We equip line-building and mountain-hut supply crews, who now pay for helicopter hours to move single loads. We want an electric heavy-lift cargo hexacopter that a two-person crew can take up a track and fly from a small pad.

1. Carry 118 kg on a sling, and hover with it for 17 minutes on one charge.
2. Full thrust of at least 1.5 times the take-off weight. After the loss of any one motor or any one battery it must still land level with the load on.
3. With its rotors turning, it fits a round pad of 5 m.
4. Packed for the road: at most 2.4 m wide and 1.7 m high. Two people pack and unpack it without tools. It must not start unless every arm is secured.
5. At most 230 kg ready to fly, without cargo. Each battery weighs at most 12.5 kg and changes without tools.
6. It takes our slings, whose top ring is of 16 mm bar, 60 mm inside. The sling may swing 25 degrees any way without touching the aircraft.
7. The pilot can drop the load at any time, also when the line is snagged and the motors pull at full thrust. The crew can open the release by hand without power.
8. The pilot and the ground crew can each cut power to all motors. A lost radio link must not cut it.
9. It flies in light rain.
10. We take 60 a year, at a works cost of 45,000 euros or less.
11. The maker is a small metalworking shop. It can't lay up carbon laminate, and any tool must pay for itself at this volume.

**Design reasoning**

**What the load and the pad ask for**

I budget 182 kg ready to fly, so 300 kg takes off. Hover then needs 2,943 N, or about 490 N from each of six arms. The pad sets the rotors: 1.4 m discs on a 1.5 m arm radius span 4.4 m over the tips and leave 100 mm between neighbours. Larger discs would hover on less power, but I keep 300 mm all round for landing errors.

The other load cases are full thrust on one arm, and a snagged line at full thrust.

**Twelve rotors, because one may stop**

Six single rotors are lighter and waste less air. But when one stops, the opposite one must be throttled to keep the aircraft level. At a thrust reserve of 1.5, the four left just carry the weight, with nothing for control.

So each arm carries a coaxial pair, turning in opposite directions. A pair gives 960 N at 2,200 rpm. With one motor gone, that arm still has 480 N.

**Six batteries, wired crosswise**

Hover takes 19 N m a motor at 1,600 rpm: 12 × 19 × 168 rad/s = 38 kW at the shafts, and about 45 kW from the batteries. Seventeen minutes on 80% of the charge needs 16 kWh. In five packs the cells alone would weigh over 12 kg each, which leaves too little for a case. Six packs of 66.6 V and 40 Ah hold 16 kWh, at about 11.2 kg each.

Each pack feeds one upper motor and the lower motor of the opposite arm. If it fails, the two lost rotors balance each other in lift and in torque.

The packs drop into cages between the arms. Two moulded guides lead each one onto its socket, and two thumb screws hold it.

**Motors without gears**

Each rotor sits directly on an outrunner. Its bought stator, 128 mm across and 35 mm long, is rated at 24 N m and peaks at 38 N m. The rated torque is 27 kPa of shear in the gap: 24 / (2π × 0.064² × 0.035). At 40 rpm per volt, 66.6 V gives 2,660 rpm unloaded, so 2,200 rpm leaves 17% for losses in the windings and for a sagging battery.

The shop turns base, bell and shaft. Two sealed 6004 bearings carry the shaft. The carbon-epoxy blades are bought in balanced pairs and swing on pivots, so they fold along the arm.

**Arms that fold upward**

Removable arms would pack smallest, but six of them need 24 power contacts, each at 56 A in hover. Folded down, a pod meets the ground before 60 degrees. So the arms fold up by 110 degrees, with the cables inside.

The hinge pin lies above the tube and a hook lies below, 84 mm apart. Full thrust pulls the hook with 960 N × 655 / 84 = 7.5 kN, before the arm's weight is taken off. Under its throat the steel is 10.5 by 16 mm and bears about 345 MPa. Even half as much again at the throat's rounded corners stays under the 750 MPa yield of tempered 42CrMo4. The nose is a 4 degree wedge, so it takes up wear and lift can't open it. One sprung plunger locks the hook, and has no rest position in which it could be left out; a second locks the folded arm. The first can also lock the empty hook, so one of the crew holds it out while the other lowers the arm. A proximity switch sees the hook only with the arm down and the hook in.

The tubes are 7075, 60 by 3 mm. The plain tube bears most where it leaves its root: 960 N × 0.81 m / 7,290 mm³ = 107 MPa. The screw holes 22 mm inside the root can triple that, to some 330 MPa against a yield near 500. Fatigue there must be worked out, and the holes turned to the tube's sides if it fails. Steel tubes of this size would weigh almost three times as much, against the 230 kg limit.

**A hub of flat plates and six castings**

Two laser-cut 7075 plates, 4 mm thick and 84 mm apart, hold the six arm roots. At full thrust each plate takes 960 N × 1.127 m / 88 mm = 12.3 kN from a root. In two 8 mm dowels that makes 122 MPa of shear, a little less once the arm's weight is taken off. But each sits only 10 mm deep in the root, and alone would press on the hole's mouth with up to 400 MPa, twice the yield of A356. How much the screws' grip takes off must be worked out, and the dowels made thicker if that is too little.

Cost decides the root. Milling this hollow piece from solid starts with an 11 kg block. A sand casting in A356 needs one pattern and one core for 360 a year, and only its seats, ends, lugs, socket and holes are machined. Walls of 4 mm and a draft of 1.5 degrees suit the sand.

Square tubes join the roots in a ring and hold the cages' outer faces. Each side wall stops at least 4 mm short of the cast roots, and rain would run in there, so a rubber wedge fills each gap.

**Hanging the load, and letting go**

Hung from the middle of a 4 mm plate, the payload would sag it by several millimetres, even with the plate clamped at the roots. A 12 mm spider under the hub takes the load straight to the six roots.

The ring hangs on a steel claw in a 26 mm throat. The claw's tail rests on a half shaft and presses at its axis, so the load neither turns the shaft nor resists it, except by friction. A plain hook pulled out from under the load would have to slide against all of it.

On a snagged line the pull is 5,760 N less the aircraft's budgeted weight, which leaves 3,975 N. The tail takes 0.48 of that; dry steel on a 9 mm radius then drags with about 9 N m. The servo is rated at 20 N m. A hand lever turns the same shaft.

The landing gear is 25 by 4 mm 6061 tube, bent in the softer T4 temper, welded, and aged in the paint oven. Its diagonal parts into a ring round the sling.

**Power, signals and stopping**

Each pack passes a fuse and a latched contactor, which needs no current to stay shut. The contactors trip only if both cut outputs of the pilot's radio come on, or both of the ground crew's receiver, or by the stop button under the hub. A lost link does none of these. The button lies inside the ring of rotors and serves only at rest, so the ground crew also carry a transmitter with a guarded stop. Its receiver hangs under the hub, where it sees them.

The autopilot closes the contactors only when all six hooks show as in. Contactors left shut after a flight stay shut, so it is also set to refuse to arm while a hook is out.

Four 16 mm² cores run through each arm at 3.5 A/mm². The root stores 150 mm of slack in a coil for the fold. A rubber plug in the outer tube grips the cables and keeps rain from the hub. A cable with 113 A makes some 226 µT at 100 mm, several times the earth's field, so two satellite antennas give the heading instead of a compass.

**Making, fitting and opening it**

Plates, cages and bus bars are laser-cut and need no tools. Hinge halves are turned, then milled. Pack cases, lids, guides and wall seals are moulded, 360 to 720 a year. The canopy is vacuum-formed over one tool. Whether these numbers repay the tools isn't shown, and needs toolmakers' prices.

The bottom plate comes first, then roots, walls, wall seals, power parts, release and landing gear. The arms are built aside, pinned on, and their cables screwed down in the open hub. The top plate closes it; cages, canopy, rotors and packs follow. For service the top plate lifts off again, and the dowels put it back in place.

**Check against the brief**

The model that follows still lacks the changes asked for here. The plunger switches, the second autopilot, any thicker dowels, turned tube holes or wider gear ring, and any larger motors, with their controllers and cables, must be in before it flies.

- Mass: to be tested on the scales. The pieces add up to about 197 kg, and cables bring it to about 208 kg, over my budget but under 230. Packs: met on the sum, 11.2 kg, and two thumb screws free each one without tools. More cells for the hover bring each pack to its limit of 12.5 kg and the aircraft to about 216 kg, which leaves 14 kg for longer arms and larger rotors and motors.
- 118 kg payload: met on the thrust sum. 17 minutes: missed. At 326 kg, power rises to about 51 kW, which leaves 15 minutes. If the rotors reach only 60% of an ideal disc's efficiency, it takes about 75 kW and leaves 10, so a flight must settle it. Each pack needs up to 1.3 kg more cells, and the aircraft larger rotors, on arms longer by as much so that neighbours stay apart. They take landing room and motor torque; a pair measured on the bench sizes both. At 60%, even full packs and 1.6 m rotors, the most that the pad takes, need about 72 kW with the aircraft at 230 kg and give only 12 minutes, so the cells must also be over 40% denser.
- Thrust reserve: 5,760 / 3,198 N = 1.8, to be tested. The motor ratings are worked out, not measured; the first motor goes on a bench. At 60% rotor efficiency, 38 N m a motor at 2,200 rpm lifts only 4,480 N, or 1.4 times the weight, and larger, heavier motors are needed. Their controllers and cables must grow too, as 38 N m at 40 rpm per volt already draws 159 of the controllers' 160 A.
- One motor or battery lost: to be tested. With 300 N on each of two opposite arms, the other four need 650 N each, or about 25 N m a motor. That is just over the rated 24 N m, so the pilot must land soon. At 60% rotor efficiency it is about 37 N m, nearly the peak, and hover alone takes about 30, so the larger motors need a higher rating as well as a higher peak. Scaled by torque, their stators and magnets add 12 × 2.5 kg × 13/24 = 16 kg, over the 14 kg left, so the denser cells must save weight too.
- Pad: met, 4.4 m; 1.6 m rotors would fill all 5 m.
- Packed size: met, 2.1 m wide and 1.46 m high with the blades folded inward, where 2.4 and 1.7 m are allowed. Arms 200 mm longer, for 1.6 m rotors, bring the height to about 1.65 m, still to be checked with the larger motors. No tools: met, as plungers, hooks and blades move by hand. Start lock: to be tested. It senses the hooks, not their plungers, so a plunger that sticks open goes unseen. Each hook's plunger needs a switch in series with the hook's own, so that an unlocked hook also blocks the start.
- Sling ring: met, as its 16 mm bar enters the 26 mm throat and its 60 mm inside goes round the 20 by 9.8 mm claw. Swing: not shown. With the ring against the throat's side, a 10 mm rope clears the landing gear's ring up to 26 degrees, but anything over 14 mm thick there touches before 25. The sling's eye must be measured, and the gear's ring widened to suit.
- Release: to be tested on a snagged line; 20 N m against 9. Hand release: to be tested, as the lever must also turn the dead servo's gearing.
- Pilot's cut, ground crew's cut and lost link: met by the circuit. The range of the ground crew's transmitter is to be tested. There is one autopilot, and its total failure isn't covered. A second one, with its own sensors and supply, must take over the motors if the first fails.
- Rain: to be tested, as the motors are open. The top plate's slots also leave 0.4 mm open behind the walls' tabs, where rain can enter the hub, so silicone must fill them.
- Cost: not costed. Parts and shop hours must be priced before release, and come to 45,000 euros at most. Aluminium throughout the frame, cast roots, laser-cut plates and bought motor kits serve it.

design.py (build123d, millimetres) builds the pieces and their assembly, and ends with product, the parts list, where each made piece names the folder of its shop programs. Its other words: bodies: what moves as one, the first standing still; joins: how the copies of a body hold; joints: a tree, each at 0 in the pose drawn; stops: copies that meet at the end of a range; springs: their two ends; cables: drawn only; order: each copy with the way it comes from, and how far; show: about six seconds of the product at work; carries: the load of its use; yearly: how many are made in a year; spec: the ratings, loads, sizes and flows of such a product; drives: what moves each axis; tools: tool points with their payload; balances: it walks, flies, swims or balances. Part 1 of 4:

FILE: design.py
"""Heavy-lift cargo hexacopter: six folding arms, twelve coaxial rotors, six packs and a sling release."""

import functools
import math
from bisect import bisect
from collections import defaultdict

from build123d import *


# Layout. An arm's frame has x along the arm; a bay's has x through its pack. Both start on the hub's centre line, at the arms' height.
ARMS, ARM_Z, POD_X = 6, 675, 1500
SECTOR = 360 / ARMS
LEAD, EDGE, MOULD_PLAY = 0.5, 0.3, 0.4  # lead-in chamfer, broken edge, play of moulded pieces
PITCH = {3: 0.5, 4: 0.7, 5: 0.8, 6: 1, 8: 1.25, 10: 1.5}
CLEAR = {3: 3.4, 4: 4.5, 5: 5.5, 6: 6.6, 8: 9, 10: 11}

HUB_FLAT, HUB_CORNER, HUB_HALF, PLATE_T = 378, 402, 42, 4
DECK = HUB_HALF + PLATE_T
HATCH_D, DRAIN_R, DRAIN_D = 230, 360, 8  # under the canopy, and in the floor of each bay
STANDOFF_AT, STANDOFF_D = (251, 67), 10
WALL_W, WALL_T, WALL_WEB, WALL_RELIEF = 292, 8, 1.5, 8
TAB_Y, TAB_W, TAB_T, TAB_H, TAB_PLAY = 80, 30, 3.5, PLATE_T - 0.2, 0.25
TAB_ROOM = 0.4  # before and behind a tab, so that the cage seats on the wall and on the plate's edge
WALL_POCKET = (77, 76, 66)  # place, width and height
SEAL_W = 11  # from the wall's end to behind the root's rounded edges
CAGE_BOLTS = [(y, z) for y in (-127, 127) for z in (-30, 14)]
SPIDER_T, SPIDER_HUB, SPIDER_BORE, SPIDER_ARM, SPIDER_FOOT = 12, 200, 110, (30, 17), (26, 104)
LOAD_BOLT_PITCH = 100

# Arm root: x, half width, half height, corner radius
ROOT_OUTSIDE = [(312, 55, HUB_HALF, 8), (HUB_CORNER, 55, HUB_HALF, 8), (645, 34, 34, 32), (690, 34, 34, 32)]
ROOT_INSIDE = [(312, 51, 38, 30), (HUB_CORNER, 51, 38, 30), (430, 48.5, 37, 8), (575, 36, 32.3, 21), (598, 27.5, 27.5, 26), (690, 27.5, 27.5, 26)]
ROOT_DRAFT, ROOT_SEAT_X, ROOT_BOLT_X = 1.5, 600, 668
ROOT_BOLTS = [(x, y) for x in (325, 357, 389) for y in (-42, 42)]
ROOT_DOWELS, ROOT_DOWEL, ROOT_DOWEL_HOLE = [(373, -42), (373, 42)], (8, 14), 8.1
DOWEL_PRESS = 0.02  # a seat that is open at both ends is reamed under size, since only its grip keeps the m6 dowel
ROOT_DOWEL_SEAT = ROOT_DOWEL[0] - DOWEL_PRESS
LUG_X, LUG_L, LUG_REACH, LUG_DEEP, LUG_STEP = 649, 34, 66, 21, 36
LUG_CORNER, LUG_ROUND, LUG_DRAFT = 8, 2, 2
BRACE_R, BRACE, BRACE_WALL, BRACE_END, BRACE_BOLT = 588, 20, 2, 37, 19
BRACE_HALF = BRACE_R * math.tan(math.radians(SECTOR / 2)) - BRACE_END / math.cos(math.radians(SECTOR / 2))

# Tubes
TUBE_D, TUBE_WALL, SOCKET_D, SLEEVE_D = 60, 3, 60.25, 68
SPOT_D, SPOT_Y = 12, 33  # seats of the screws that pin each bonded socket; their tips end flush with the bore, clear of the cables
BAND_X, BAND_W, BAND_D = 1066, 12, 63

HINGE_X, HINGE_L, HINGE_BAR, HINGE_CONE, HINGE_BORE, HINGE_SEAT, HINGE_BOLT = 845, 112, 115, (46, 66), 44, 18, 88
RIB_W, BLOCK_W, BLOCK_H = 40, 72, 57
PIN_Z, PIN_D, KNUCKLE, TONGUE_W, FORK_GAP, FORK_FLOOR = 41, 12, 12, 18, 20.2, 25
RIB_H = PIN_Z + KNUCKLE
BUSH_D, BUSH_L, BUSH_FLANGE = 14, 9, 20
FOLD, BORE_MOUTH = 110, 1.5
FOLD_STOP = KNUCKLE * math.tan(math.radians(FOLD / 2))
LOCK_R, LOCK_ANGLE, LOCK_EYE, LOCK_HOLE = 22, 60, 13, 5.2  # the eye that locks a folded arm, from the pin; 0.8 g shears its plunger with 1.7 kN
LOCK_BOLTS, LOCK_FOOT, LOCK_GAP = [(28, 0), (41, 0)], (47, 6), (31, 34)  # the lug's screws, the end and height of its foot, the depth and floor of its room in the fork
LATCH_Z, PIVOT_X, CATCH_X, LATCH_PIN_D = -43, -26, 22, 10
HOOK_T, HOOK_SLOT, HOOK_FLOOR, HOOK_HEEL, HOOK_TAIL, HOOK_NOSE, HOOK_OPEN = 16, 16.4, -34.5, 30, 58, 37, 14
HOOK_BORE, HOOK_WEDGE, HOOK_SPARE = LATCH_PIN_D + 0.05, 4, 1.5  # the nose's self-locking lean, and how much further it can close to take up wear
PLUNGER_AT, PLUNGER_HOLE = (-8, -46), 5.2  # on the fork, so that a locked hook keeps the arm visibly off its seat
PLUNGERS = {8: (4, 15, 10, 5, 18, 17), 10: (5, 17, 13, 6, 21, 20)}  # pin and travel, thread length, hexagon and its height, knob and its height
SPRING_X, SPRING_D, SPRING_WIRE, SPRING_SEAT, SPRING_L, SPRING_FREE = -47, 7, 0.8, -33, 15, 20
SENSOR_X, SENSOR_D, SENSOR_L = 9, 8, 15  # in the tongue, so that it sees the hook only with the arm down and the hook in
LINER_BORE, LINER_FLANGE, LINER_LIP, LINER_WAIST, LINER_DRAFT = 35, 2, 3.5, 15, 1
LOOM_X, LOOM_T, LOOM_SQUEEZE, WEEP_D = 118, 8, 0.4, 4  # the plug that grips the cables and keeps rain from the hub

# Speed controller. Its frame has z pointing away from the tube's axis.
ESC_X, ESC_L, ESC_W, ESC_BACK, ESC_PLATE, ESC_H, ESC_CAVITY, ESC_WALL = 1246, 152, 64, 33, 3, 40, 23, 3
ESC_SEAM = ESC_BACK + ESC_PLATE
ESC_BOLTS = [(x, y) for x in (-71, 71) for y in (-27, 27)]
SADDLE_X, SADDLE_W, SADDLE_GAP, EAR_Y, EAR_REACH, EAR_T = 58, 12, 1, 37, 42, 10
FAN_X, FAN, FAN_T, FAN_PITCH = 25, 60, 15, 50
FIN_PITCH, FIN_GAP, FIN_H, FIN_SLOTS = FAN_PITCH / 7, 5, 13, 9
FAN_LEAD_X = 3 * FIN_PITCH
POWER_PORT, PHASE_PORT, PORT_D, FAN_PORT = -30, 30, 24, 4

# Pod
POD_L, POD_W, POD_H, POD_T, POD_SLIT = 82, 88, 90, 12, 3
POD_CLAMP_Z, POD_CLAMP_SEAT, POD_CLAMP_THREAD, POD_EYE, POD_ARCH = -39, 14, 14, (58, 16), (-64, 24)
POD_BORE, DOWEL_HOLE, POD_DOWEL_SEAT = TUBE_D + 0.08, 5.05, 5 - DOWEL_PRESS
MOUNT_T, MOUNT_RIB, MOUNT_BOLT_Y = 8, (15, 12), 36.5
MOUNT_BOLT_Z = -MOUNT_T - MOUNT_RIB[1] / 2

# Motor, measured from its foot
MOTOR_D, MOTOR_H, FOOT_D, FOOT_T, FOOT_PCD, SPIGOT_D, SPIGOT_L = 140, 49, 136, 3, 64, 50, 2
STATOR_D, STATOR_BORE, STATOR_Z, STATOR_H, COIL_END, SLOTS, POLES = 128, 80, 7, 35, 3, 36, 42
RING_BORE, RING_Z, RING_TOP, BELL_T, BELL_LAP, BELL_PILOT = 135, 5, 46, 3, 3.5, 16
BEARING_D, BEARING_BORE, BEARING_W, BEARING_Z = 42, 20, 12, (2, 25)  # sealed ball bearing 6004 with C3 clearance
BASE_H = BEARING_Z[1] + BEARING_W
BEARING_SEAT, JOURNAL_D, BEARING_FLOAT = BEARING_D + 0.02, BEARING_BORE + 0.01, 0.05  # H7 with retaining compound, which holds when the base is hot; k5; room at the lower shoulder
GLUE_GAP, KEY_D, KEY_L, KEY_R, KEY_ANGLE = 0.08, 5, 16, STATOR_BORE / 2 - 1, 45  # under the stator and the magnet ring; the stator's round key
VENT_PCD, VENT_D, PHASE_SLOT, PHASE_PITCH = 110, 18, (40, 16), 12
FLANGE_D, YOKE_PCD, SHAFT_END, NUT_T = 45, 34, -9, 9.6

# Rotor. A pair lifts 500 N at 1600 rpm for 19 N m a motor, and 960 N at 2200 rpm for 38 N m
YOKE_W, YOKE_T, PIVOT_R, CAP_W, CAP_T, YOKE_BLOCK, YOKE_CORNER = 42, 9, 45, 38, 6, 26.5, 4
ROOT_W, ROOT_T, ROOT_L, PIVOT_D, WASHER_D, WASHER_T = 36, 12, 30, 15, 36, 1
ROOT_PLAY, WAVE_SEAT = 0.25, (28.4, 0.8)  # a blade tips 0.4 degrees, then yoke and cap bear its 40 N m; its friction spring lies sunk in the yoke
YOKE_GAP = ROOT_T + 2 * WASHER_T + ROOT_PLAY
BLADE_FOLD = 91.5
UPPER_PHASE, LOWER_PHASE = 3, 90
# Blade: radius, leading edge ahead of the pivot, chord, blade angle, thickness, rise away from the motor
BLADE = [(62, 16, 32, 0, 11, 0), (95, 16, 32, 0, 11, 0), (120, 19, 43, 9, 11, 0), (150, 24, 65, 19, 10.5, 0), (190, 28, 80, 22, 9.5, 0.5),
         (240, 29, 81, 20.5, 8.5, 1), (320, 28, 76, 17, 7.5, 2), (420, 25, 68, 14, 6.2, 4), (520, 21, 58, 12, 5, 6), (600, 17, 49, 10.5, 4, 8),
         (660, 12, 38, 9.5, 3.2, 9), (700, 2, 16, 9, 2.4, 10)]
BLADE_ARCH, BLADE_STATIONS = 0.04, 88  # the section's arch as a share of its chord

# Pack and cage, in a bay's frame
PACK_X, PACK_L, PACK_W, PACK_BOTTOM, PACK_SEAM, PACK_TOP = 478, 182, 252, -115, 5, 63
PACK_WALL, PACK_CORNER, PACK_BEVEL, PACK_DRAFT, PACK_LIP = 2.5, 6, 3, 1, (1.2, 2)
PACK_FILLET = PACK_WALL / 2  # in the case's inside corners; the edges behind them have one wall more
PACK_EARS = [(x, y) for x in (423, 533) for y in (-133, 133)]
NICHE_X, NICHE_W, NICHE_TOP = 416, 96, -8
PACK_LOCKS, INSERT_HOLE, INSERT_L = [(405, -85), (405, 85)], 8, 12.7  # M6 heat-set inserts
PLUG_X, PLUG_SIZE, PLUG_FACE, POLE_Y, POLE_Z, SOCKET_BOLT = 402, (18, 56), -16, 18, -28, 30
CELLS, CELL_SIZE, STACK_X, STACK_W = 18, (141, 12.7, 150), 492.5, 240
CAGE_L, CAGE_W, CAGE_TOP, CAGE_T, CAGE_BEND = 200, 286, 25, 2, 2
CAGE_X, CAGE_BOTTOM = HUB_FLAT + CAGE_L / 2, PACK_BOTTOM - CAGE_T
WINDOW, WINDOW_PITCH, WINDOW_Z = (45, 24, 3), (55, 37), -55
RIVET_Y, RIVET_Z, RIVET_HOLE = (-100, 0, 100), 2, 4.9
PALM_AT, PALM_WINDOW = (12, 60), (114, 102)  # a hand pushes the pack up through the cage's floor
GUIDE_FOOT, GUIDE_T, GUIDE_TIE, GUIDE_RIB, GUIDE_FIN = -46, 2, 14, 76, 29  # the pack is within 0.7 of its place when its pins enter
GUIDE_KNEE, GUIDE_RIVETS = 15, [(-84.5, -10), (84.5, -10)]

# Canopy, measured from the deck
CANOPY_X, CANOPY_T, CANOPY_RIM = -20, 2.5, 4
GASKET_W, GASKET_T, GASKET_GAP = 22, 1.5, 1  # washers stop the squeeze at a third
CANOPY_Z = DECK + GASKET_GAP
DOME_R, DOME_TOP_R, DOME_H, DISH_R, DISH_DEEP = 202, 176, 46, 152, 9
SPINE_L, SPINE_W, SPINE_CORNER, SPINE_DRAFT, SPINE_EDGE = 635, 116, 40, 12, 7
SPINE_TOP = [(-345, 11), (0, 65), (305, 79)]
NOTCH_R, NOTCH_D, NOTCH_FLARE = 194, 18, 45
NOTCH_ANGLES = [side * (97.5 + 37.5 * k) for side in (1, -1) for k in (-1, 0, 1)]
ANTENNA_X, ANTENNA_PAD, ANTENNA_D, ANTENNA_H, LAMP_X, LAMP_PAD, STUD_HOLE = -274, 33, 44, 32, 238, 82, 12.5

# Landing gear, measured from the floor
GEAR_D, GEAR_WALL, SKID_Y, SKID_FLAT, SKID_BEND, SKID_TURN, SKID_TIP = 25, 4, 390, 385, 75, 45, 52
LEG_X, LEG_LEAN, LEG_L, SIDE_RAIL_Z, CROSS_RAIL_Z, DIAGONAL_Y, HORN = 250, 13.5, 620, 315, 388, 170, 5.5
HOOP_R = 80
SHOE_W, SHOE_T, SHOE_H, SHOE_BOLT, SHOE_PIN, SHOE_BORE, CLINCH_HOLE = 36, 10, 56, 30, 20, GEAR_D + 0.3, 8.7

# Load release, measured from its shaft
RELEASE_DROP, CHEEK_L, CHEEK_W, CHEEK_H, CHEEK_T, CHEEK_GAP, CHEEK_TIP = 75, 130, 60, 150, 8, 14, 84
THROAT_W, THROAT_Z, RELEASE_OPEN = 26, -38, 60
BEAM_X, BEAM_Z, BEAM_T, BEAM_H, BEAM_HUB, BEAM_OPEN = 26, -58, 9.8, 20, 24, 65  # its pivot is at -x and its stop pin at +x
SEAR_D, SEAR_L, SEAR_GAP, SEAR_CUT, SEAR_PASS = 18, 11.8, 12.6, 1, 2  # the half shaft's flat lies past its axis, and the beam's tail ends short of it
LEVER_L, LEVER_W, LEVER_T, LEVER_GAP = 65, 20, 4, 0.5
SERVO_BOLTS = [(x, z) for x in (-31, 31) for z in (-11, 11)]
FLATS, FLATS_L = 9, 10  # the flat head of ISO 5211, for the servo

# Electrics on the bottom plate and the tray
FUSE_AT, FUSE_POLES, CONTACTOR_X, CONTACTOR_POLE, TERMINAL_Z = (300, POLE_Y), 25.5, 214, 25, -22
BUS_R, BUS_W, BUS_T = 160, 20, 3
PACK_RETURN, ARM_RETURN, CONVERTER_RETURN = -14, 5, 14  # each return has a screw of its own on the ring, so many degrees from its bay or arm
LUGS = {35: (15, 2.4, 31, 10.6, 15), 16: (12, 2, 24, 7.5, 11), 2.5: (11, 1, 17, 4, 7)}  # mm2: the palm's width and thickness, reach, the barrel and its length
LOCK_WASHER = (11.8, 6.1, 1.6)
CONVERTER_Y, CONVERTER_BOLT = 108, 40
BOARD_FLAT, BOARD_T, BOARD_BOLT, BOARD_LIFT = 76, 1.6, 32, 10
TRAY, TRAY_T, DAMPER_AT, DAMPER_H, DAMPER_STUD, AUTOPILOT_X, RADIO_X = 220, 2, 95, 15, 6, -22, 70
STOP_AT, RADAR_AT, CAMERA_AT, LEAD_HOLE, LEAD_HOLE_D = (305, -42), (-300, -62), (-320, 50), (62, 108), 16
RECEIVER_AT = (300, 62)  # the ground crew's stop receiver hangs where it sees them
HEADING_AT = (200, 0)  # a second satellite antenna under the canopy's spine gives the heading, as the power cables would blind a compass
LINK_AT, LINK_BAYS, LINK_D, LINK_H = (300, -42), (2, 5), 16, 70  # the radio's two antennas hang where they see the ground
ARM_PORT_R, BAY_PORT_R = 65, 68  # sockets on the hub board
PORTS = {"converter 1": (-21, 45), "converter 2": (21, -45), "stop": (47, -13), "receiver": (47, 3), "radio": (46, 17), "servo": (13, 47), "radar": (-47, -13),
         "autopilot": (-11, -47), "upper motors": (16, 17), "lower motors": (-16, -17)}

# Cables: diameters, and their lanes across an arm
PACK_CABLE, POWER_CABLE, CONVERTER_CABLE, SIGNAL_CABLE, THIN_CABLE, FAN_CABLE = 11, 8, 5, 4, 3, 2
POWER_LANE, SIGNAL_LANE, SENSOR_LANE, HINGE_FREE = 5.5, 14, -12, 110
TREFOIL = [(-4.8, 0), (2.4, -4.2), (2.4, 4.2)]  # three phase leads that lie together
COIL_X, COIL_L, COIL_R, COIL_TURNS = 350, 240, 24, 2  # the slack for the fold, in the root

UP, DOWN = (Align.CENTER, Align.CENTER, Align.MIN), (Align.CENTER, Align.CENTER, Align.MAX)
X, Y, Z = Vector(1, 0, 0), Vector(0, 1, 0), Vector(0, 0, 1)


def sin(degrees):
    return math.sin(math.radians(degrees))


def cos(degrees):
    return math.cos(math.radians(degrees))


def tan(degrees):
    return math.tan(math.radians(degrees))


def polar(radius, angle):
    return radius * cos(angle), radius * sin(angle)


def turned(x, y, angle):
    return x * cos(angle) - y * sin(angle), x * sin(angle) + y * cos(angle)


def corners(x, y):
    return [(i * x, j * y) for i in (-1, 1) for j in (-1, 1)]


def shifted(points, by):
    return [(x + by[0], y + by[1]) for x, y in points]


def in_bays(points):
    return [turned(x, y, SECTOR * k) for k in range(ARMS) for x, y in points]


def on_arms(points):
    return [turned(x, y, SECTOR * (k + 0.5)) for k in range(ARMS) for x, y in points]


def at(x, y, z, toward=Z):
    """A place whose z axis points the given way."""
    return Location(Plane((x, y, z), x_dir=Y if abs(toward.X) > 0.9 else X, z_dir=toward))


def level(points, z, toward=Z):
    return [at(x, y, z, toward) for x, y in points]


def drill(d, depth, places, lead=0.0):
    """Holes that go down from their places, with a lead-in."""
    with Locations(*places):
        Cylinder(d / 2, depth, align=DOWN, mode=Mode.SUBTRACT)
        if lead:
            Cone(d / 2, d / 2 + lead, lead, align=DOWN, mode=Mode.SUBTRACT)


def tap(d, depth, places):
    """Blind threads, drilled three pitches deeper."""
    drill(d, depth, places)
    drill(d - PITCH[d], depth + 3 * PITCH[d], places)


def lathe(section):
    """The solid that a half section of (radius, z) sweeps about z."""
    with BuildPart() as solid:
        with BuildSketch(Plane.XZ):
            Polygon(*section, align=None)
        revolve(axis=Axis.Z)
    return solid.part


def sleeve(outside, bore, length, edge=0.0):
    with BuildPart() as ring:
        Cylinder(outside / 2, length, align=UP)
        Cylinder(bore / 2, length, align=UP, mode=Mode.SUBTRACT)
        if edge:
            chamfer(ring.edges().filter_by(GeomType.CIRCLE), edge)
    return ring.part


# Hub

def leg_y(z):
    return SKID_Y - (z - GEAR_D / 2) * tan(LEG_LEAN)


SHOE_Y = leg_y(ARM_Z - DECK)
STANDOFFS = in_bays([STANDOFF_AT, (STANDOFF_AT[0], -STANDOFF_AT[1])])
SHOE_BOLTS = [(x + side * SHOE_BOLT, y) for x, y in corners(LEG_X, SHOE_Y) for side in (-1, 1)]
CANOPY_BOLTS = [(CANOPY_X + x, y) for x, y in (polar(NOTCH_R, a) for a in NOTCH_ANGLES)]
FUSE_BOLTS, CONTACTOR_BOLTS = [(-38, 0), (38, 0)], [(-6, -37), (-6, 37)]
LINKS = [turned(*LINK_AT, SECTOR * k) for k in LINK_BAYS]
RADAR_BOLTS, CAMERA_BOLTS = [(-25, 0), (25, 0)], [(-12, 0), (12, 0)]
LOAD_BOLTS = corners(LOAD_BOLT_PITCH / 2, LOAD_BOLT_PITCH / 2)
UNIT_BOLTS = in_bays(shifted(FUSE_BOLTS, FUSE_AT) + shifted(CONTACTOR_BOLTS, (CONTACTOR_X, 0))) + corners(CONVERTER_BOLT, CONVERTER_Y)


def both_faces(points):
    return level(points, PLATE_T) + level(points, 0, -Z)


def hub_plate():
    """What both plates share: the outline, the holes for roots and standoffs, and the slots for the walls' tabs."""
    with BuildPart() as plate:
        with BuildSketch():
            RegularPolygon(HUB_FLAT, ARMS, major_radius=False, rotation=SECTOR / 2)
            RegularPolygon(HUB_CORNER, ARMS, major_radius=False, mode=Mode.INTERSECT)
            with PolarLocations(HUB_FLAT - WALL_T + TAB_T / 2, ARMS), Locations((0, -TAB_Y), (0, TAB_Y)):
                Rectangle(TAB_T + 2 * TAB_ROOM, TAB_W + TAB_PLAY, mode=Mode.SUBTRACT)
        extrude(amount=PLATE_T)
        chamfer(plate.faces().filter_by(Plane.XY).edges(), EDGE)
        drill(CLEAR[6], PLATE_T, level(on_arms(ROOT_BOLTS), PLATE_T))
        drill(ROOT_DOWEL_HOLE, PLATE_T, both_faces(on_arms(ROOT_DOWELS)), EDGE)
        drill(CLEAR[5], PLATE_T, level(STANDOFFS, PLATE_T))
    return plate.part


def make_top_plate():
    with BuildPart() as plate:
        add(hub_plate())
        drill(HATCH_D, PLATE_T, both_faces([(0, 0)]), EDGE)
        drill(4, PLATE_T, level(CANOPY_BOLTS + corners(DAMPER_AT, DAMPER_AT), PLATE_T))
        drill(STUD_HOLE, PLATE_T, level([HEADING_AT], PLATE_T))
    return plate.part


def make_bottom_plate():
    with BuildPart() as plate:
        add(hub_plate())
        drill(4, PLATE_T, level(UNIT_BOLTS, PLATE_T))
        drill(CLEAR[4], PLATE_T, level(shifted(RADAR_BOLTS, RADAR_AT) + shifted(CAMERA_BOLTS, CAMERA_AT) + shifted(RADAR_BOLTS, RECEIVER_AT), PLATE_T))
        drill(CLEAR[3], PLATE_T, level(corners(BOARD_BOLT, BOARD_BOLT), PLATE_T))
        drill(CLEAR[6], PLATE_T, level(in_bays([(BUS_R, 0)]), PLATE_T))
        drill(CLINCH_HOLE, PLATE_T, level(SHOE_BOLTS, PLATE_T))
        drill(CLEAR[10], PLATE_T, level(LOAD_BOLTS, PLATE_T))
        drill(LEAD_HOLE_D + 0.2, PLATE_T, level([STOP_AT, LEAD_HOLE], PLATE_T))
        drill(STUD_HOLE, PLATE_T, level(LINKS, PLATE_T))
        drill(DRAIN_D, PLATE_T, both_faces([RADAR_AT, CAMERA_AT, RECEIVER_AT] + in_bays([(DRAIN_R, 0)])), EDGE)
    return plate.part


def make_side_wall():
    """Stands between the plates, with x = 0 on its outer face."""
    inside = Plane.YZ.offset(-WALL_T)
    with BuildPart() as wall:
        with BuildSketch(inside):
            Rectangle(WALL_W, 2 * HUB_HALF)
        extrude(amount=WALL_T)
        with BuildSketch(inside), Locations((-TAB_Y, 0), (TAB_Y, 0)):
            Rectangle(TAB_W, 2 * (HUB_HALF + TAB_H))
        extrude(amount=TAB_T)
        with BuildSketch(inside), Locations(*corners(TAB_Y, HUB_HALF)), GridLocations(TAB_W + WALL_RELIEF, 0, 2, 1):
            Circle(WALL_RELIEF / 2)  # cutter reliefs beside the tabs, blind to keep rain out
        extrude(amount=WALL_T / 2, mode=Mode.SUBTRACT)
        with BuildSketch(inside), Locations((-WALL_POCKET[0], 0), (WALL_POCKET[0], 0)):
            RectangleRounded(*WALL_POCKET[1:], 7)
        extrude(amount=WALL_T - WALL_WEB, mode=Mode.SUBTRACT)
        drill(5, WALL_T, [at(0, y, z, X) for y, z in CAGE_BOLTS])
        drill(CLEAR[4], WALL_T, [at(0, side * SOCKET_BOLT, POLE_Z, X) for side in (-1, 1)])
        drill(13, WALL_T, [at(0, side * POLE_Y, POLE_Z, X) for side in (-1, 1)])
        drill(6, WALL_T, [at(0, 0, POLE_Z, X)])
    return wall.part


def make_wall_seal():
    """Fills the wedge between a side wall's end and the root beside it, in the wall's frame."""
    with BuildPart() as seal:
        with Locations((-WALL_T, WALL_W / 2, 0)):
            Box(WALL_T, SEAL_W, 2 * HUB_HALF, align=(Align.MIN, Align.MIN, Align.CENTER))
        add(Pos(-HUB_FLAT, 0, 0) * Rot(0, 0, SECTOR / 2) * root_loft(ROOT_OUTSIDE), mode=Mode.SUBTRACT)
    return seal.part


def make_standoff():
    with BuildPart() as post:
        Cylinder(STANDOFF_D / 2, 2 * HUB_HALF)
        chamfer(post.edges().filter_by(GeomType.CIRCLE), LEAD)
        tap(5, 12, [at(0, 0, HUB_HALF), at(0, 0, -HUB_HALF, -Z)])
    return post.part


def make_spider():
    """Carries the sling load out to the six roots."""
    foot = ROOT_BOLTS[0][0]
    with BuildPart() as spider:
        with BuildSketch() as flat:
            Circle(SPIDER_HUB / 2)
            with PolarLocations(0, ARMS, SECTOR / 2):
                Polygon((80, -SPIDER_ARM[0]), (foot, -SPIDER_ARM[1]), (foot, SPIDER_ARM[1]), (80, SPIDER_ARM[0]), align=None)
            with PolarLocations(foot, ARMS, SECTOR / 2):
                Rectangle(*SPIDER_FOOT)
            fillet(flat.vertices(), 8)
            Circle(SPIDER_BORE / 2, mode=Mode.SUBTRACT)
        extrude(amount=SPIDER_T)
        chamfer(spider.faces().filter_by(Plane.XY).edges(), EDGE)
        drill(CLEAR[6], SPIDER_T, level(on_arms(ROOT_BOLTS[:2]), SPIDER_T))
        drill(10, SPIDER_T, level(LOAD_BOLTS, SPIDER_T))
    return spider.part


# Arm

def root_section(x, half_w, half_h, corner):
    """A rounded outline whose sides lean in from the parting."""
    top = half_w - half_h * tan(ROOT_DRAFT)
    with BuildSketch(Plane.YZ.offset(x)) as section:
        Polygon((half_w, 0), (top, half_h), (-top, half_h), (-half_w, 0), (-top, -half_h), (top, -half_h), align=None)
        fillet([v for v in section.vertices() if abs(v.Y) > 1], corner)
    return section.sketch.face()


def root_loft(rows):
    return Solid.make_loft([root_section(*row).outer_wire() for row in rows], ruled=True)


def root_casting(body):
    """The outside as cast, with a lug for a brace on each side."""
    with BuildPart() as casting:
        with BuildSketch(), Locations((LUG_X, 0)):
            RectangleRounded(LUG_L, 2 * LUG_REACH, LUG_CORNER)
        extrude(amount=-LUG_DEEP, taper=LUG_DRAFT)
        fillet(casting.edges().group_by(Axis.Z)[0], LUG_ROUND)
        add(body)
    return casting.part


BRACE_FOOT = turned(BRACE_R, BRACE_BOLT - BRACE_HALF, SECTOR / 2)


def make_arm_root():
    end = ROOT_OUTSIDE[-1][0]
    with BuildPart() as root:
        add(root_casting(root_loft(ROOT_OUTSIDE)))
        chamfer(root.faces().sort_by(Axis.X)[-1].edges(), EDGE)
        add(root_loft(ROOT_INSIDE), mode=Mode.SUBTRACT)
        with Locations(*[(LUG_X, side * (LUG_STEP + LUG_REACH / 2), -BRACE / 2) for side in (-1, 1)]):
            Box(LUG_L + 4, LUG_REACH, BRACE, align=UP, mode=Mode.SUBTRACT)
        seats = root.faces().filter_by(Plane.XY).filter_by_position(Axis.Z, -BRACE / 2 - 1, -BRACE / 2 + 1)
        chamfer([edge for edge in seats.edges() if abs(edge.center().Y) > LUG_STEP + 1], EDGE)
        drill(SOCKET_D, end - ROOT_SEAT_X, [at(end, 0, 0, X)], LEAD)
        drill(6, 18, level(ROOT_BOLTS, HUB_HALF) + level(ROOT_BOLTS, -HUB_HALF, -Z))
        drill(ROOT_DOWEL_SEAT, 20, level(ROOT_DOWELS, HUB_HALF) + level(ROOT_DOWELS, -HUB_HALF, -Z))
        drill(6, LUG_DEEP, [at(BRACE_FOOT[0], side * BRACE_FOOT[1], -BRACE / 2) for side in (-1, 1)])
        drill(CLEAR[5], SLEEVE_D, [at(ROOT_BOLT_X, 0, SLEEVE_D / 2)])
        drill(SPOT_D, 5, across(ROOT_BOLT_X, Z, SPOT_Y + 5))
    return root.part


BRACE_HOLES = level([(side * (BRACE_HALF - BRACE_BOLT), 0) for side in (-1, 1)], BRACE / 2)
BRACE_RIVETS = [at(x, -BRACE / 2, RIVET_Z, -Y) for x in RIVET_Y]


def make_brace():
    """Lies along x; its long side, +y, faces outward."""
    lean = BRACE / 2 * tan(SECTOR / 2)
    with BuildPart() as brace:
        with BuildSketch():
            Polygon((-BRACE_HALF + lean, -BRACE / 2), (BRACE_HALF - lean, -BRACE / 2), (BRACE_HALF + lean, BRACE / 2), (-BRACE_HALF - lean, BRACE / 2), align=None)
        extrude(amount=BRACE / 2, both=True)
        Box(3 * BRACE_HALF, BRACE - 2 * BRACE_WALL, BRACE - 2 * BRACE_WALL, mode=Mode.SUBTRACT)
        drill(CLEAR[6], BRACE, BRACE_HOLES)
        drill(11, BRACE / 2, BRACE_HOLES)  # the screw's head drops in and bears on the lower wall
        drill(RIVET_HOLE, BRACE / 2, BRACE_RIVETS)
    return brace.part


def tube(d, wall, start, end):
    with BuildPart() as length:
        with BuildSketch(Plane.YZ.offset(start)):
            Circle(d / 2)
            Circle(d / 2 - wall, mode=Mode.SUBTRACT)
        extrude(amount=end - start)
    return length.part


INNER_TUBE, OUTER_TUBE = (ROOT_SEAT_X, HINGE_X - HINGE_SEAT - LINER_FLANGE), (HINGE_X + HINGE_SEAT + LINER_FLANGE, POD_X + POD_L / 2)
POD_PLATES = [POD_X + side * (POD_L - POD_T) / 2 for side in (-1, 1)]


def across(x, toward, radius=TUBE_D / 2):
    """Two places that face away from each other across an arm."""
    return [at(*(X * x + side * radius), side) for side in (toward, -toward)]


INNER_BOLTS, OUTER_BOLTS = across(ROOT_BOLT_X, Z) + across(HINGE_X - HINGE_BOLT, Y), across(HINGE_X + HINGE_BOLT, Y)
WEEP_HOLES = across(HINGE_X + LOOM_X + LOOM_T + WEEP_D, Y)  # they drain a folded arm
CABLE_PORTS = [at(ESC_X + x, TUBE_D / 2, 0, Y) for x in (POWER_PORT, PHASE_PORT)] + [at(POD_X, 0, TUBE_D / 2)]
POD_DOWELS = [at(x, TUBE_D / 2, 0, Y) for x in POD_PLATES]


def make_inner_tube():
    with BuildPart() as arm:
        add(tube(TUBE_D, TUBE_WALL, *INNER_TUBE))
        drill(5, 2 * TUBE_WALL, INNER_BOLTS)
    return arm.part


def make_outer_tube():
    with BuildPart() as arm:
        add(tube(TUBE_D, TUBE_WALL, *OUTER_TUBE))
        chamfer(arm.edges().filter_by(GeomType.CIRCLE), LEAD)
        drill(5, 2 * TUBE_WALL, OUTER_BOLTS)
        drill(WEEP_D, 2 * TUBE_WALL, WEEP_HOLES)
        drill(PORT_D, TUBE_D, CABLE_PORTS)
        drill(DOWEL_HOLE, TUBE_D / 2, POD_DOWELS)
    return arm.part


def make_band():
    return sleeve(BAND_D, SOCKET_D, BAND_W, EDGE)


HINGE_OUTSIDE = [(SLEEVE_D / 2 - 1, HINGE_L), (SLEEVE_D / 2, HINGE_L - 1), (SLEEVE_D / 2, HINGE_CONE[1]), (HINGE_BAR / 2, HINGE_CONE[0])]
HINGE_INSIDE = [(SOCKET_D / 2 + LEAD, HINGE_L), (SOCKET_D / 2, HINGE_L - LEAD), (SOCKET_D / 2, HINGE_SEAT), (HINGE_BORE / 2 + 1, HINGE_SEAT), (HINGE_BORE / 2, HINGE_SEAT - 1), (HINGE_BORE / 2, 0)]


def hinge_half(side):
    """A socket that flares to two ribs: the upper one ends in the knuckle, the lower one is slotted for the hook."""
    with BuildPart() as half:
        with BuildSketch():
            Polygon(*[(side * x, r) for r, x in [*HINGE_OUTSIDE, (HINGE_BAR / 2, 0), *HINGE_INSIDE[::-1]]], align=None)
        revolve(axis=Axis.X)
        with BuildSketch(Plane.YZ):
            Rectangle(RIB_W, 2 * RIB_H)
            Rectangle(BLOCK_W, BLOCK_H)
        extrude(amount=HINGE_L, both=True, mode=Mode.INTERSECT)
        with Locations(at(0, 0, PIN_Z, Y)):
            Cylinder(KNUCKLE, RIB_W)
        with Locations((0, 0, HOOK_FLOOR)):
            Box(2 * HINGE_L, HOOK_SLOT, RIB_H, align=DOWN, mode=Mode.SUBTRACT)
        drill(HINGE_BORE, BORE_MOUTH, [at(0, 0, 0, -side * X)], BORE_MOUTH)
        drill(CLEAR[5], SLEEVE_D, [at(side * HINGE_BOLT, SLEEVE_D / 2, 0, Y)])
        drill(SPOT_D, 5, across(side * HINGE_BOLT, Y, SPOT_Y + 5))
    return half.part


LOCK_OPEN, LOCK_AT = shifted([polar(LOCK_R, LOCK_ANGLE), polar(LOCK_R, LOCK_ANGLE + FOLD)], (0, PIN_Z))  # the eye, with the arm spread and folded


def make_hinge_fork():
    with BuildPart() as fork:
        add(hinge_half(-1))
        for deep, floor in ((FOLD_STOP, FORK_FLOOR), LOCK_GAP):
            with BuildSketch(Plane.YZ.offset(-deep)), Locations((0, floor + RIB_H / 2)):
                RectangleRounded(FORK_GAP, RIB_H, 5.5)
            extrude(amount=deep + KNUCKLE, mode=Mode.SUBTRACT)
        drill(PIN_D, RIB_W, [at(0, RIB_W / 2, PIN_Z, Y)])
        drill(LATCH_PIN_D, RIB_W, [at(PIVOT_X, RIB_W / 2, LATCH_Z, Y)])
        drill(SPRING_D + 1, 5, [at(SPRING_X, 0, SPRING_SEAT - 5, -Z)])
        for d, (x, z) in ((8, PLUNGER_AT), (10, LOCK_AT)):  # M8 x 1 and M10 x 1, for the index plungers
            drill(d, RIB_W / 2, [at(x, RIB_W / 2, z, Y)])
    return fork.part


def make_hinge_tongue():
    with BuildPart() as tongue:
        add(hinge_half(1))
        with BuildSketch(Plane.XZ.offset(TONGUE_W / 2), Plane.XZ.offset(-TONGUE_W / 2 - RIB_W)), Locations((FOLD_STOP - RIB_H / 2, BLOCK_H / 2 + RIB_H / 2)):
            RectangleRounded(RIB_H, RIB_H, 5.5)
        extrude(amount=RIB_W, mode=Mode.SUBTRACT)
        drill(BUSH_D, RIB_W, [at(0, RIB_W / 2, PIN_Z, Y)])
        drill(LATCH_PIN_D, RIB_W, [at(CATCH_X, RIB_W / 2, LATCH_Z, Y)])
        drill(SENSOR_D, RIB_H - 10, [at(SENSOR_X, 0, -RIB_H, -Z)])  # M8 x 1
        tap(5, 12, level(LOCK_BOLTS, RIB_H))
    return tongue.part


def make_fold_lug():
    """Stands on the tongue. Its eye swings into the fork, where a plunger locks the folded arm."""
    (x, z), (end, high), r = LOCK_OPEN, LOCK_FOOT, LOCK_EYE / 2
    slope = (x + r / cos(45) + z - RIB_H - high, RIB_H + high)  # where the ear runs out on the foot
    with BuildPart() as lug:
        with BuildSketch(Plane.XZ) as flat:
            Polygon((x - r, RIB_H), (end, RIB_H), (end, RIB_H + high), slope, (x + r * cos(45), z + r * sin(45)), (x - r, z), align=None)
            fillet(flat.vertices().sort_by_distance((*slope, 0))[0], 4.5)
            with Locations(LOCK_OPEN):
                Circle(r)
        extrude(amount=TONGUE_W / 2, both=True)
        drill(LOCK_HOLE, TONGUE_W, [at(x, TONGUE_W / 2, z, Y)])
        drill(CLEAR[5], high, level(LOCK_BOLTS, RIB_H + high))
    return lug.part


def make_hinge_liner():
    """Lines the bore of a hinge half, with z = 0 at the joint. The cables slide over its round lips as the arm folds; a notch clears the sensor."""
    outside, flange, back = (HINGE_BORE - MOULD_PLAY) / 2, (SOCKET_D - MOULD_PLAY) / 2, HINGE_SEAT + LINER_FLANGE
    mouth = LINER_BORE / 2 + LINER_WAIST * tan(LINER_DRAFT)
    with BuildPart() as liner:
        with BuildSketch(Plane.XZ) as section:
            Polygon((mouth, MOULD_PLAY), (outside - HINGE_SEAT * tan(LINER_DRAFT), MOULD_PLAY), (outside, HINGE_SEAT), (flange, HINGE_SEAT), (flange, back), (mouth, back),
                    (LINER_BORE / 2, LINER_WAIST), align=None)
            fillet(section.vertices().group_by(Axis.X)[1], LINER_LIP)
        revolve(axis=Axis.Z)
        with BuildSketch(Plane.XZ):
            Trapezoid(SENSOR_D + 2, SENSOR_X + SENSOR_D / 2 + 1, 90 - LINER_DRAFT, align=(Align.CENTER, Align.MIN))
        extrude(amount=outside, mode=Mode.SUBTRACT)
    return liner.part


LOOM_D = TUBE_D - 2 * TUBE_WALL + LOOM_SQUEEZE
LOOM_HOLES = [(POWER_CABLE, corners(POWER_LANE, POWER_LANE)), (SIGNAL_CABLE, [(-SIGNAL_LANE, 0), (SIGNAL_LANE, 0)])]


def make_loom_plug():
    """Grips the cables in the outer tube, and keeps the rain that enters at the pod from the hub."""
    with BuildPart() as plug:
        Cylinder(LOOM_D / 2, LOOM_T, align=UP)
        for d, places in LOOM_HOLES:
            drill(d, LOOM_T, level(places, LOOM_T))
    return plug.part


def make_latch_hook():
    """Its ramp lets the catch pin in, and its spring wedges the nose against the pin, without play. The tail stands out for a thumb.
    The ramp is steep, so that an arm which lands on the locked hook bears on the pivot and spares the plunger."""
    floor = HOOK_FLOOR - LATCH_Z
    back, keel, belly = floor - HOOK_SPARE, -13, -17
    heel = (floor - HOOK_HEEL * sin(HOOK_OPEN)) / cos(HOOK_OPEN)  # meets the slot's floor when the hook is open
    tail = (floor - 1 - HOOK_TAIL * sin(HOOK_OPEN)) / cos(HOOK_OPEN)
    catch, nose = CATCH_X - PIVOT_X, HOOK_NOSE - PIVOT_X
    with BuildPart() as hook:
        with BuildSketch(Plane.XZ) as flat, Locations((PIVOT_X, LATCH_Z)):
            Polygon((-HOOK_HEEL, heel), (-HOOK_TAIL, tail), (-HOOK_TAIL, keel), (0, keel), (catch - 10, belly), (nose - 4, belly), (nose, -9), (nose, -3), (catch + 9, back),
                    (catch - 28, back), (6, floor - 0.5), (-2, floor - 0.5), (-14, heel), align=None)
            fillet(flat.vertices().filter_by(lambda v: v.X > PIVOT_X - HOOK_HEEL + 1), 4.5)
            fillet(flat.vertices().group_by(Axis.X)[0], 2.5)
            with Locations(Location((catch, 0), -HOOK_WEDGE)), Locations((-1, floor)):
                RectangleRounded(LATCH_PIN_D + 2, 2 * (floor + HOOK_SPARE) + LATCH_PIN_D, 4.5, mode=Mode.SUBTRACT)
        extrude(amount=HOOK_T / 2, both=True)
        drill(HOOK_BORE, HOOK_T, [at(PIVOT_X, HOOK_T / 2, LATCH_Z, Y)])
        drill(PLUNGER_HOLE, HOOK_T, [at(PLUNGER_AT[0], HOOK_T / 2, PLUNGER_AT[1], Y)])
        drill(SPRING_D + 1, SPRING_L, [at(SPRING_X, 0, SPRING_SEAT)])
    return hook.part


def make_latch_spring():
    return sleeve(SPRING_D, SPRING_D - 2 * SPRING_WIRE, SPRING_L)


# Pod and speed controller

def pod_outline():
    half = POD_H - MOUNT_T
    with BuildSketch(Plane.YZ) as outline:
        RectangleRounded(POD_W, 2 * half, 2)
        with Locations((0, -half)):
            SlotCenterToCenter(2 * (half + POD_ARCH[0]), POD_ARCH[1], rotation=90, mode=Mode.SUBTRACT)
    return outline.sketch


def make_pod_plate():
    """A split clamp on the tube, which carries both motor plates."""
    with BuildPart() as plate:
        extrude(pod_outline(), amount=POD_T / 2, both=True)
        Box(POD_T, POD_SLIT, POD_H, align=DOWN, mode=Mode.SUBTRACT)
        drill(POD_EYE[1], POD_T, [at(POD_T / 2, 0, POD_EYE[0], X)])
        drill(POD_BORE, POD_T, [at(side * POD_T / 2, 0, 0, side * X) for side in (-1, 1)], LEAD)
        drill(CLEAR[5], POD_T, [at(POD_T / 2, y, z, X) for y, z in corners(MOUNT_BOLT_Y, POD_H + MOUNT_BOLT_Z)])
        edge = [at(0, POD_W / 2, POD_CLAMP_Z, Y)]
        drill(9, POD_W / 2 - POD_CLAMP_SEAT, edge)
        drill(CLEAR[5], POD_W / 2, edge)
        tap(5, POD_W / 2 + POD_CLAMP_THREAD, edge)
        drill(POD_DOWEL_SEAT, POD_W / 2, [at(0, POD_W / 2, 0, Y)])
    return plate.part


FOOT_BOLTS = [polar(FOOT_PCD / 2, 45 + 90 * k) for k in range(4)]
YOKE_BOLTS = [polar(YOKE_PCD / 2, 45 + 90 * k) for k in range(4)]
PIVOTS = [(PIVOT_R, 0), (-PIVOT_R, 0)]
MOUNT_THREADS = [at(x, y, MOUNT_BOLT_Z, X * math.copysign(1, x)) for x, y in corners(POD_L / 2 - POD_T, MOUNT_BOLT_Y)]


def make_motor_plate():
    """Lies on the ends of the pod plates, with two ribs between them; z = 0 is the motor's seat."""
    with BuildPart() as plate:
        with BuildSketch():
            RectangleRounded(POD_L, POD_W, 3)
        extrude(amount=-MOUNT_T)
        with Locations(*[(0, side * (POD_W - MOUNT_RIB[0]) / 2, -MOUNT_T) for side in (-1, 1)]):
            Box(POD_L - 2 * POD_T, *MOUNT_RIB, align=DOWN)
        drill(SPIGOT_D, MOUNT_T, [at(0, 0, 0)], LEAD)
        drill(CLEAR[6], MOUNT_T, level(FOOT_BOLTS, 0))
        tap(5, 12, MOUNT_THREADS)
    return plate.part


def saddle_section():
    """The extruded section: a back plate on half a clamp with two ears."""
    with BuildSketch(Plane.YZ) as section:
        with Locations((0, SADDLE_GAP)):
            Rectangle(ESC_W, ESC_SEAM - SADDLE_GAP, align=(Align.CENTER, Align.MIN))
            Rectangle(2 * EAR_REACH, EAR_T, align=(Align.CENTER, Align.MIN))
        Circle(TUBE_D / 2, mode=Mode.SUBTRACT)
    return section.sketch


def make_controller_saddle():
    with BuildPart() as saddle:
        extrude(saddle_section(), amount=ESC_L / 2, both=True)
        with BuildSketch():
            Rectangle(ESC_L, 2 * EAR_REACH)
            with Locations((-SADDLE_X, 0), (SADDLE_X, 0)):
                Rectangle(SADDLE_W, 2 * EAR_REACH, mode=Mode.SUBTRACT)
        extrude(amount=ESC_BACK, mode=Mode.SUBTRACT)
        drill(CLEAR[3], ESC_PLATE, level(ESC_BOLTS, ESC_SEAM))
        drill(PORT_D, ESC_PLATE, level([(POWER_PORT, 0), (PHASE_PORT, 0)], ESC_SEAM))
        for d, y in ((CLEAR[4], EAR_Y), (4, -EAR_Y)):
            drill(d, EAR_T, level([(-SADDLE_X, y), (SADDLE_X, y)], SADDLE_GAP + EAR_T))
    return saddle.part


FAN_BOLTS = shifted(corners(FAN_PITCH / 2, FAN_PITCH / 2), (FAN_X, 0))
FIN_XS = [k * FIN_PITCH for k in range(-FIN_SLOTS, FIN_SLOTS + 1) if all(abs(k * FIN_PITCH - x) > 1 for x, _ in FAN_BOLTS)]


def make_controller_case():
    """A finned heat sink, hollowed for the power module; z = 0 is its open side."""
    with BuildPart() as case:
        with BuildSketch():
            RectangleRounded(ESC_L, ESC_W, 3)
        extrude(amount=ESC_H)
        with BuildSketch() as room:
            Rectangle(ESC_L - 2 * ESC_WALL, ESC_W - 2 * ESC_WALL)
            with Locations(*corners(ESC_L / 2, ESC_W / 2)):
                Rectangle(19, 19, mode=Mode.SUBTRACT)
            fillet(room.vertices().filter_by(lambda v: abs(v.X) > ESC_L / 2 - 4 or abs(v.Y) > ESC_W / 2 - 4), 5.5)
        extrude(amount=ESC_CAVITY, mode=Mode.SUBTRACT)
        with Locations(*[(x, 0, ESC_H) for x in FIN_XS]):
            Box(FIN_GAP, ESC_W, FIN_H, align=DOWN, mode=Mode.SUBTRACT)
        tap(3, 9, level(ESC_BOLTS, 0, -Z))
        tap(4, 11, level(FAN_BOLTS, ESC_H))
        drill(FAN_PORT, ESC_H, [at(FAN_LEAD_X, 0, ESC_H)])
    return case.part


# Motor and rotor

BASE_LOWER = [(SPIGOT_D / 2 - 0.02 - LEAD, -SPIGOT_L), (SPIGOT_D / 2 - 0.02, LEAD - SPIGOT_L), (SPIGOT_D / 2 - 0.02, 0), (FOOT_D / 2 - LEAD, 0), (FOOT_D / 2, LEAD), (FOOT_D / 2, FOOT_T)]
BASE_UPPER = [((STATOR_BORE - GLUE_GAP) / 2 - LEAD, BASE_H), ((STATOR_BORE - GLUE_GAP) / 2, BASE_H - LEAD), ((STATOR_BORE - GLUE_GAP) / 2, STATOR_Z), (STATOR_BORE / 2 + 4, STATOR_Z), (STATOR_BORE / 2 + 4, FOOT_T), (FOOT_D / 2, FOOT_T)]
LOWER_SHOULDER = BEARING_Z[0] + BEARING_W + BEARING_FLOAT
SEAT_LOWER = [(BEARING_SEAT / 2 + LEAD, -SPIGOT_L), (BEARING_SEAT / 2, LEAD - SPIGOT_L), (BEARING_SEAT / 2, LOWER_SHOULDER), (BEARING_D / 2 - 3, LOWER_SHOULDER)]
SEAT_UPPER = [(BEARING_SEAT / 2 + LEAD, BASE_H), (BEARING_SEAT / 2, BASE_H - LEAD), (BEARING_SEAT / 2, BEARING_Z[1]), (BEARING_D / 2 - 3, BEARING_Z[1])]


def make_motor_base():
    with BuildPart() as base:
        add(lathe(BASE_LOWER + BASE_UPPER[-2::-1] + SEAT_UPPER + SEAT_LOWER[::-1]))
        tap(6, 15, level(FOOT_BOLTS, 0, -Z))
        with BuildSketch(Plane.XY.offset(BASE_H)), PolarLocations(KEY_R + KEY_D, 1, KEY_ANGLE):
            SlotCenterToCenter(2 * KEY_D, KEY_D + GLUE_GAP)
        extrude(amount=-KEY_L, mode=Mode.SUBTRACT)
        drill(11, BASE_H, level([polar(FOOT_PCD / 2, 90 * k + a) for k in range(4) for a in (-15, 15)], BASE_H))
        drill(VENT_D, FOOT_T, level([polar(VENT_PCD / 2, 150 + 30 * k) for k in range(9)], FOOT_T))  # air inlets
        with BuildSketch(), Locations((0, VENT_PCD / 2)):
            RectangleRounded(*PHASE_SLOT, 6)  # for the stator's three sockets
        extrude(amount=FOOT_T, mode=Mode.SUBTRACT)
    return base.part


BELL_SPIGOT = [((RING_BORE - GLUE_GAP) / 2 - LEAD, RING_TOP - BELL_LAP), ((RING_BORE - GLUE_GAP) / 2, RING_TOP - BELL_LAP + LEAD), ((RING_BORE - GLUE_GAP) / 2, RING_TOP), (MOTOR_D / 2, RING_TOP)]
BELL_CROWN = [(MOTOR_D / 2 - 2, MOTOR_H), (MOTOR_D / 2, MOTOR_H - 2)]
BELL_BORE = BELL_PILOT - 0.07  # pressed on the shaft's pilot
BELL_INSIDE = [(RING_BORE / 2 - 2.5, RING_TOP - BELL_LAP), (RING_BORE / 2 - 2.5, MOTOR_H - BELL_T), (BELL_BORE / 2 + LEAD, MOTOR_H - BELL_T), (BELL_BORE / 2, MOTOR_H - BELL_T + LEAD), (BELL_BORE / 2, MOTOR_H)]

def make_motor_bell():
    with BuildPart() as bell:
        add(lathe(BELL_SPIGOT + BELL_CROWN[::-1] + BELL_INSIDE[::-1]))
        drill(CLEAR[5], BELL_T, level(YOKE_BOLTS, MOTOR_H))
        drill(CLEAR[8], BELL_T, level([polar(PIVOT_R, 30 * k) for k in range(12)], MOTOR_H))  # air outlets; two take the tips of the blade bolts
    return bell.part


SHAFT_RELIEF = (BEARING_BORE - 1.6, BEARING_Z[0] - 0.5, BEARING_Z[0] + 1.5)  # diameter, from, to
SHAFT_THREAD = [(BEARING_BORE / 2 - 1, SHAFT_END), (BEARING_BORE / 2, SHAFT_END + 1), (BEARING_BORE / 2, SHAFT_RELIEF[1])]
SHAFT_JOURNAL = [*SHAFT_THREAD, (JOURNAL_D / 2, SHAFT_RELIEF[2]), (JOURNAL_D / 2, BASE_H), (13, BASE_H), (13, BASE_H + 1.5), (FLANGE_D / 2, BASE_H + 1.5), (FLANGE_D / 2, MOTOR_H - BELL_T)]
SHAFT_PILOT = [(BELL_PILOT / 2 - 0.02 - LEAD, MOTOR_H + 4), (BELL_PILOT / 2 - 0.02, MOTOR_H + 4 - LEAD), (BELL_PILOT / 2 - 0.02, MOTOR_H - BELL_T)]


def make_motor_shaft():
    """Its end is threaded M20 x 1 for a self-locking nut."""
    with BuildPart() as shaft:
        add(lathe([(0, SHAFT_END), *SHAFT_JOURNAL, *SHAFT_PILOT[::-1], (0, MOTOR_H + 4)]))
        with Locations((0, 0, SHAFT_RELIEF[1])):
            add(sleeve(BEARING_BORE + 1, SHAFT_RELIEF[0], SHAFT_RELIEF[2] - SHAFT_RELIEF[1]), mode=Mode.SUBTRACT)
        drill(5, MOTOR_H - BASE_H, level(YOKE_BOLTS, MOTOR_H))
    return shaft.part


SPACER = (26, BEARING_BORE + 0.2, BEARING_Z[1] - BEARING_Z[0] - BEARING_W)


def make_bearing_spacer():
    return sleeve(*SPACER, EDGE)


def make_yoke():
    with BuildPart() as yoke:
        with BuildSketch():
            SlotCenterToCenter(2 * PIVOT_R, YOKE_W)
        extrude(amount=YOKE_T)
        with BuildSketch(Plane.XY.offset(YOKE_T)):
            RectangleRounded(2 * YOKE_BLOCK, YOKE_W, YOKE_CORNER)  # its corners stop the blades
        extrude(amount=YOKE_GAP)
        drill(BELL_PILOT, YOKE_T + YOKE_GAP, [at(0, 0, 0, -Z)], LEAD)
        drill(CLEAR[5], YOKE_T + YOKE_GAP, level(YOKE_BOLTS, 0, -Z))
        drill(*WAVE_SEAT, level(PIVOTS, YOKE_T))
        drill(8, YOKE_T, level(PIVOTS, YOKE_T))
    return yoke.part


def make_yoke_cap():
    with BuildPart() as cap:
        with BuildSketch():
            SlotCenterToCenter(2 * PIVOT_R, CAP_W)
        extrude(amount=CAP_T)
        drill(CLEAR[5], CAP_T, level(YOKE_BOLTS, CAP_T))
        drill(8.4, CAP_T, level(PIVOTS, CAP_T))
    return cap.part


BLADE_BUSH = (PIVOT_D - 0.06, 8.4, YOKE_GAP + WAVE_SEAT[1])


def make_blade_bush():
    return sleeve(*BLADE_BUSH, EDGE)


def make_blade_washer():
    return sleeve(WASHER_D, PIVOT_D + 0.3, WASHER_T)


def blade_row(radius):
    """The blade's sizes at a radius, on curves that pass through its rows and never overshoot them."""
    k = min(bisect([row[0] for row in BLADE], radius), len(BLADE) - 1) - 1
    rates = [[(v - u) / (b[0] - a[0]) for u, v in zip(a, b)] for a, b in zip(BLADE, BLADE[1:])]
    slopes = [rates[0], *([2 * p * q / (p + q) if p * q > 0 else 0 for p, q in zip(a, b)] for a, b in zip(rates, rates[1:])), rates[-1]]
    h = BLADE[k + 1][0] - BLADE[k][0]
    t = (radius - BLADE[k][0]) / h
    return [(1 + 2 * t) * (1 - t) ** 2 * a + t * (1 - t) ** 2 * h * p + t * t * (3 - 2 * t) * b + t * t * (t - 1) * h * q for a, b, p, q in zip(BLADE[k], BLADE[k + 1], slopes[k], slopes[k + 1])]


def blade_sections(hand):
    """Back and face of the aerofoil at each station, from the leading edge. Hand 1 turns clockwise, seen from above."""
    along, shank = (0, 0.02, 0.22, 0.72, 0.985, 1), (0, 0.58, 0.51, 0.51, 0.58, 0)
    back, face, arch = (0, 0.55, 1.15, 0.55, 0.22, 0), (0, -0.45, -0.3, 0.15, -0.22, 0), (0, 0.1, 1.5, 1.55, 0.15, 0)
    for k in range(BLADE_STATIONS):
        radius, ahead, chord, angle, thick, rise = blade_row(BLADE[0][0] + (BLADE[-1][0] - BLADE[0][0]) * k / (BLADE_STATIONS - 1))
        foil = min((chord - BLADE[0][2]) / 35, 1) if radius < BLADE[4][0] else 1
        ys = [ahead - s * chord * cos(angle) for s in along]
        yield [Edge.make_bezier(*[(radius - PIVOT_R, -hand * y, hand * rise + y * tan(angle) + foil * (thick * f + BLADE_ARCH * chord * a) + (1 - foil) * thick * side * s)
                                  for y, f, a, s in zip(ys, heights, arch, shank)])
               for heights, side in ((back, 1), (face, -1))]


def blade_root():
    with BuildPart() as root:
        with BuildSketch(), Locations((ROOT_L / 2, 0)):
            SlotCenterToCenter(ROOT_L, ROOT_W)
        extrude(amount=ROOT_T / 2, both=True, taper=2)
    return root.part


def blade(hand):
    """A propeller maker's carbon-epoxy blade, sold in balanced pairs. At full thrust its shank bears 110 MPa, a fifth of the laminate's strength."""
    with BuildPart() as wing:
        add(Solid.make_loft([Wire(edges) for edges in blade_sections(hand)]))
        add(blade_root())
        drill(PIVOT_D, ROOT_T, [at(0, 0, ROOT_T / 2)])
    return wing.part


def make_upper_blade():
    return blade(1)


def make_lower_blade():
    return blade(-1)  # the other hand, so that the torques of a pair cancel


# Pack and cage

def pack_block(inset, z):
    """The pack's outside from its seam to z, drafted, and set in all round."""
    with BuildPart() as block:
        with BuildSketch(Plane.XY.offset(PACK_SEAM)), Locations((PACK_X, 0)):
            RectangleRounded(PACK_L - 2 * inset, PACK_W - 2 * inset, PACK_CORNER + 2 - inset)
        extrude(amount=z - PACK_SEAM, taper=PACK_DRAFT)
    return block.part


def pack_tub(inset):
    """The case as a solid, with the niche for the socket, rounded everywhere below its rim."""
    with BuildPart() as tub:
        add(pack_block(inset, PACK_BOTTOM + inset))
        with BuildPart(mode=Mode.SUBTRACT) as niche:
            with BuildSketch(Plane.XY.offset(PACK_BOTTOM)), Locations((NICHE_X - 40, 0)):
                RectangleRounded(80 + 2 * inset, NICHE_W + 2 * inset, 6 + inset)
            extrude(amount=NICHE_TOP + inset - PACK_BOTTOM, taper=PACK_DRAFT)
            fillet(niche.edges().group_by(Axis.Z)[-1], PACK_FILLET + inset)
        mouth = tub.faces().sort_by(Axis.X)[0].edges().filter_by(lambda edge: abs(edge.center().Y) < NICHE_W and edge.center().Z < PACK_SEAM - 1)
        fillet(mouth + tub.faces().sort_by(Axis.Z)[0].edges(), PACK_FILLET + PACK_WALL - inset)
    return tub.part


def pack_ears(height, web):
    with BuildPart() as ears:
        with BuildSketch(Plane.XY.offset(PACK_SEAM)), Locations(*PACK_EARS):
            Circle(3.7)
        extrude(amount=height, taper=PACK_DRAFT)
        with BuildSketch(Plane.XY.offset(PACK_SEAM)), Locations(*[(x, math.copysign(PACK_W / 2 + 1.5, y)) for x, y in PACK_EARS]):
            Rectangle(web, 6)
        extrude(amount=height, taper=PACK_DRAFT)
    return ears.part


def pack_lip(play):
    """The tongue on the case's rim, or with play its rebate in the lid."""
    with BuildPart() as lip:
        with BuildSketch(Plane.XY.offset(PACK_SEAM)), Locations((PACK_X, 0)):
            for inset, mode in ((PACK_WALL - PACK_LIP[0] - play, Mode.ADD), (PACK_WALL + play, Mode.SUBTRACT)):
                RectangleRounded(PACK_L - 2 * inset, PACK_W - 2 * inset, PACK_CORNER + 2 - inset, mode=mode)
        extrude(amount=PACK_LIP[1] + play)
    return lip.part
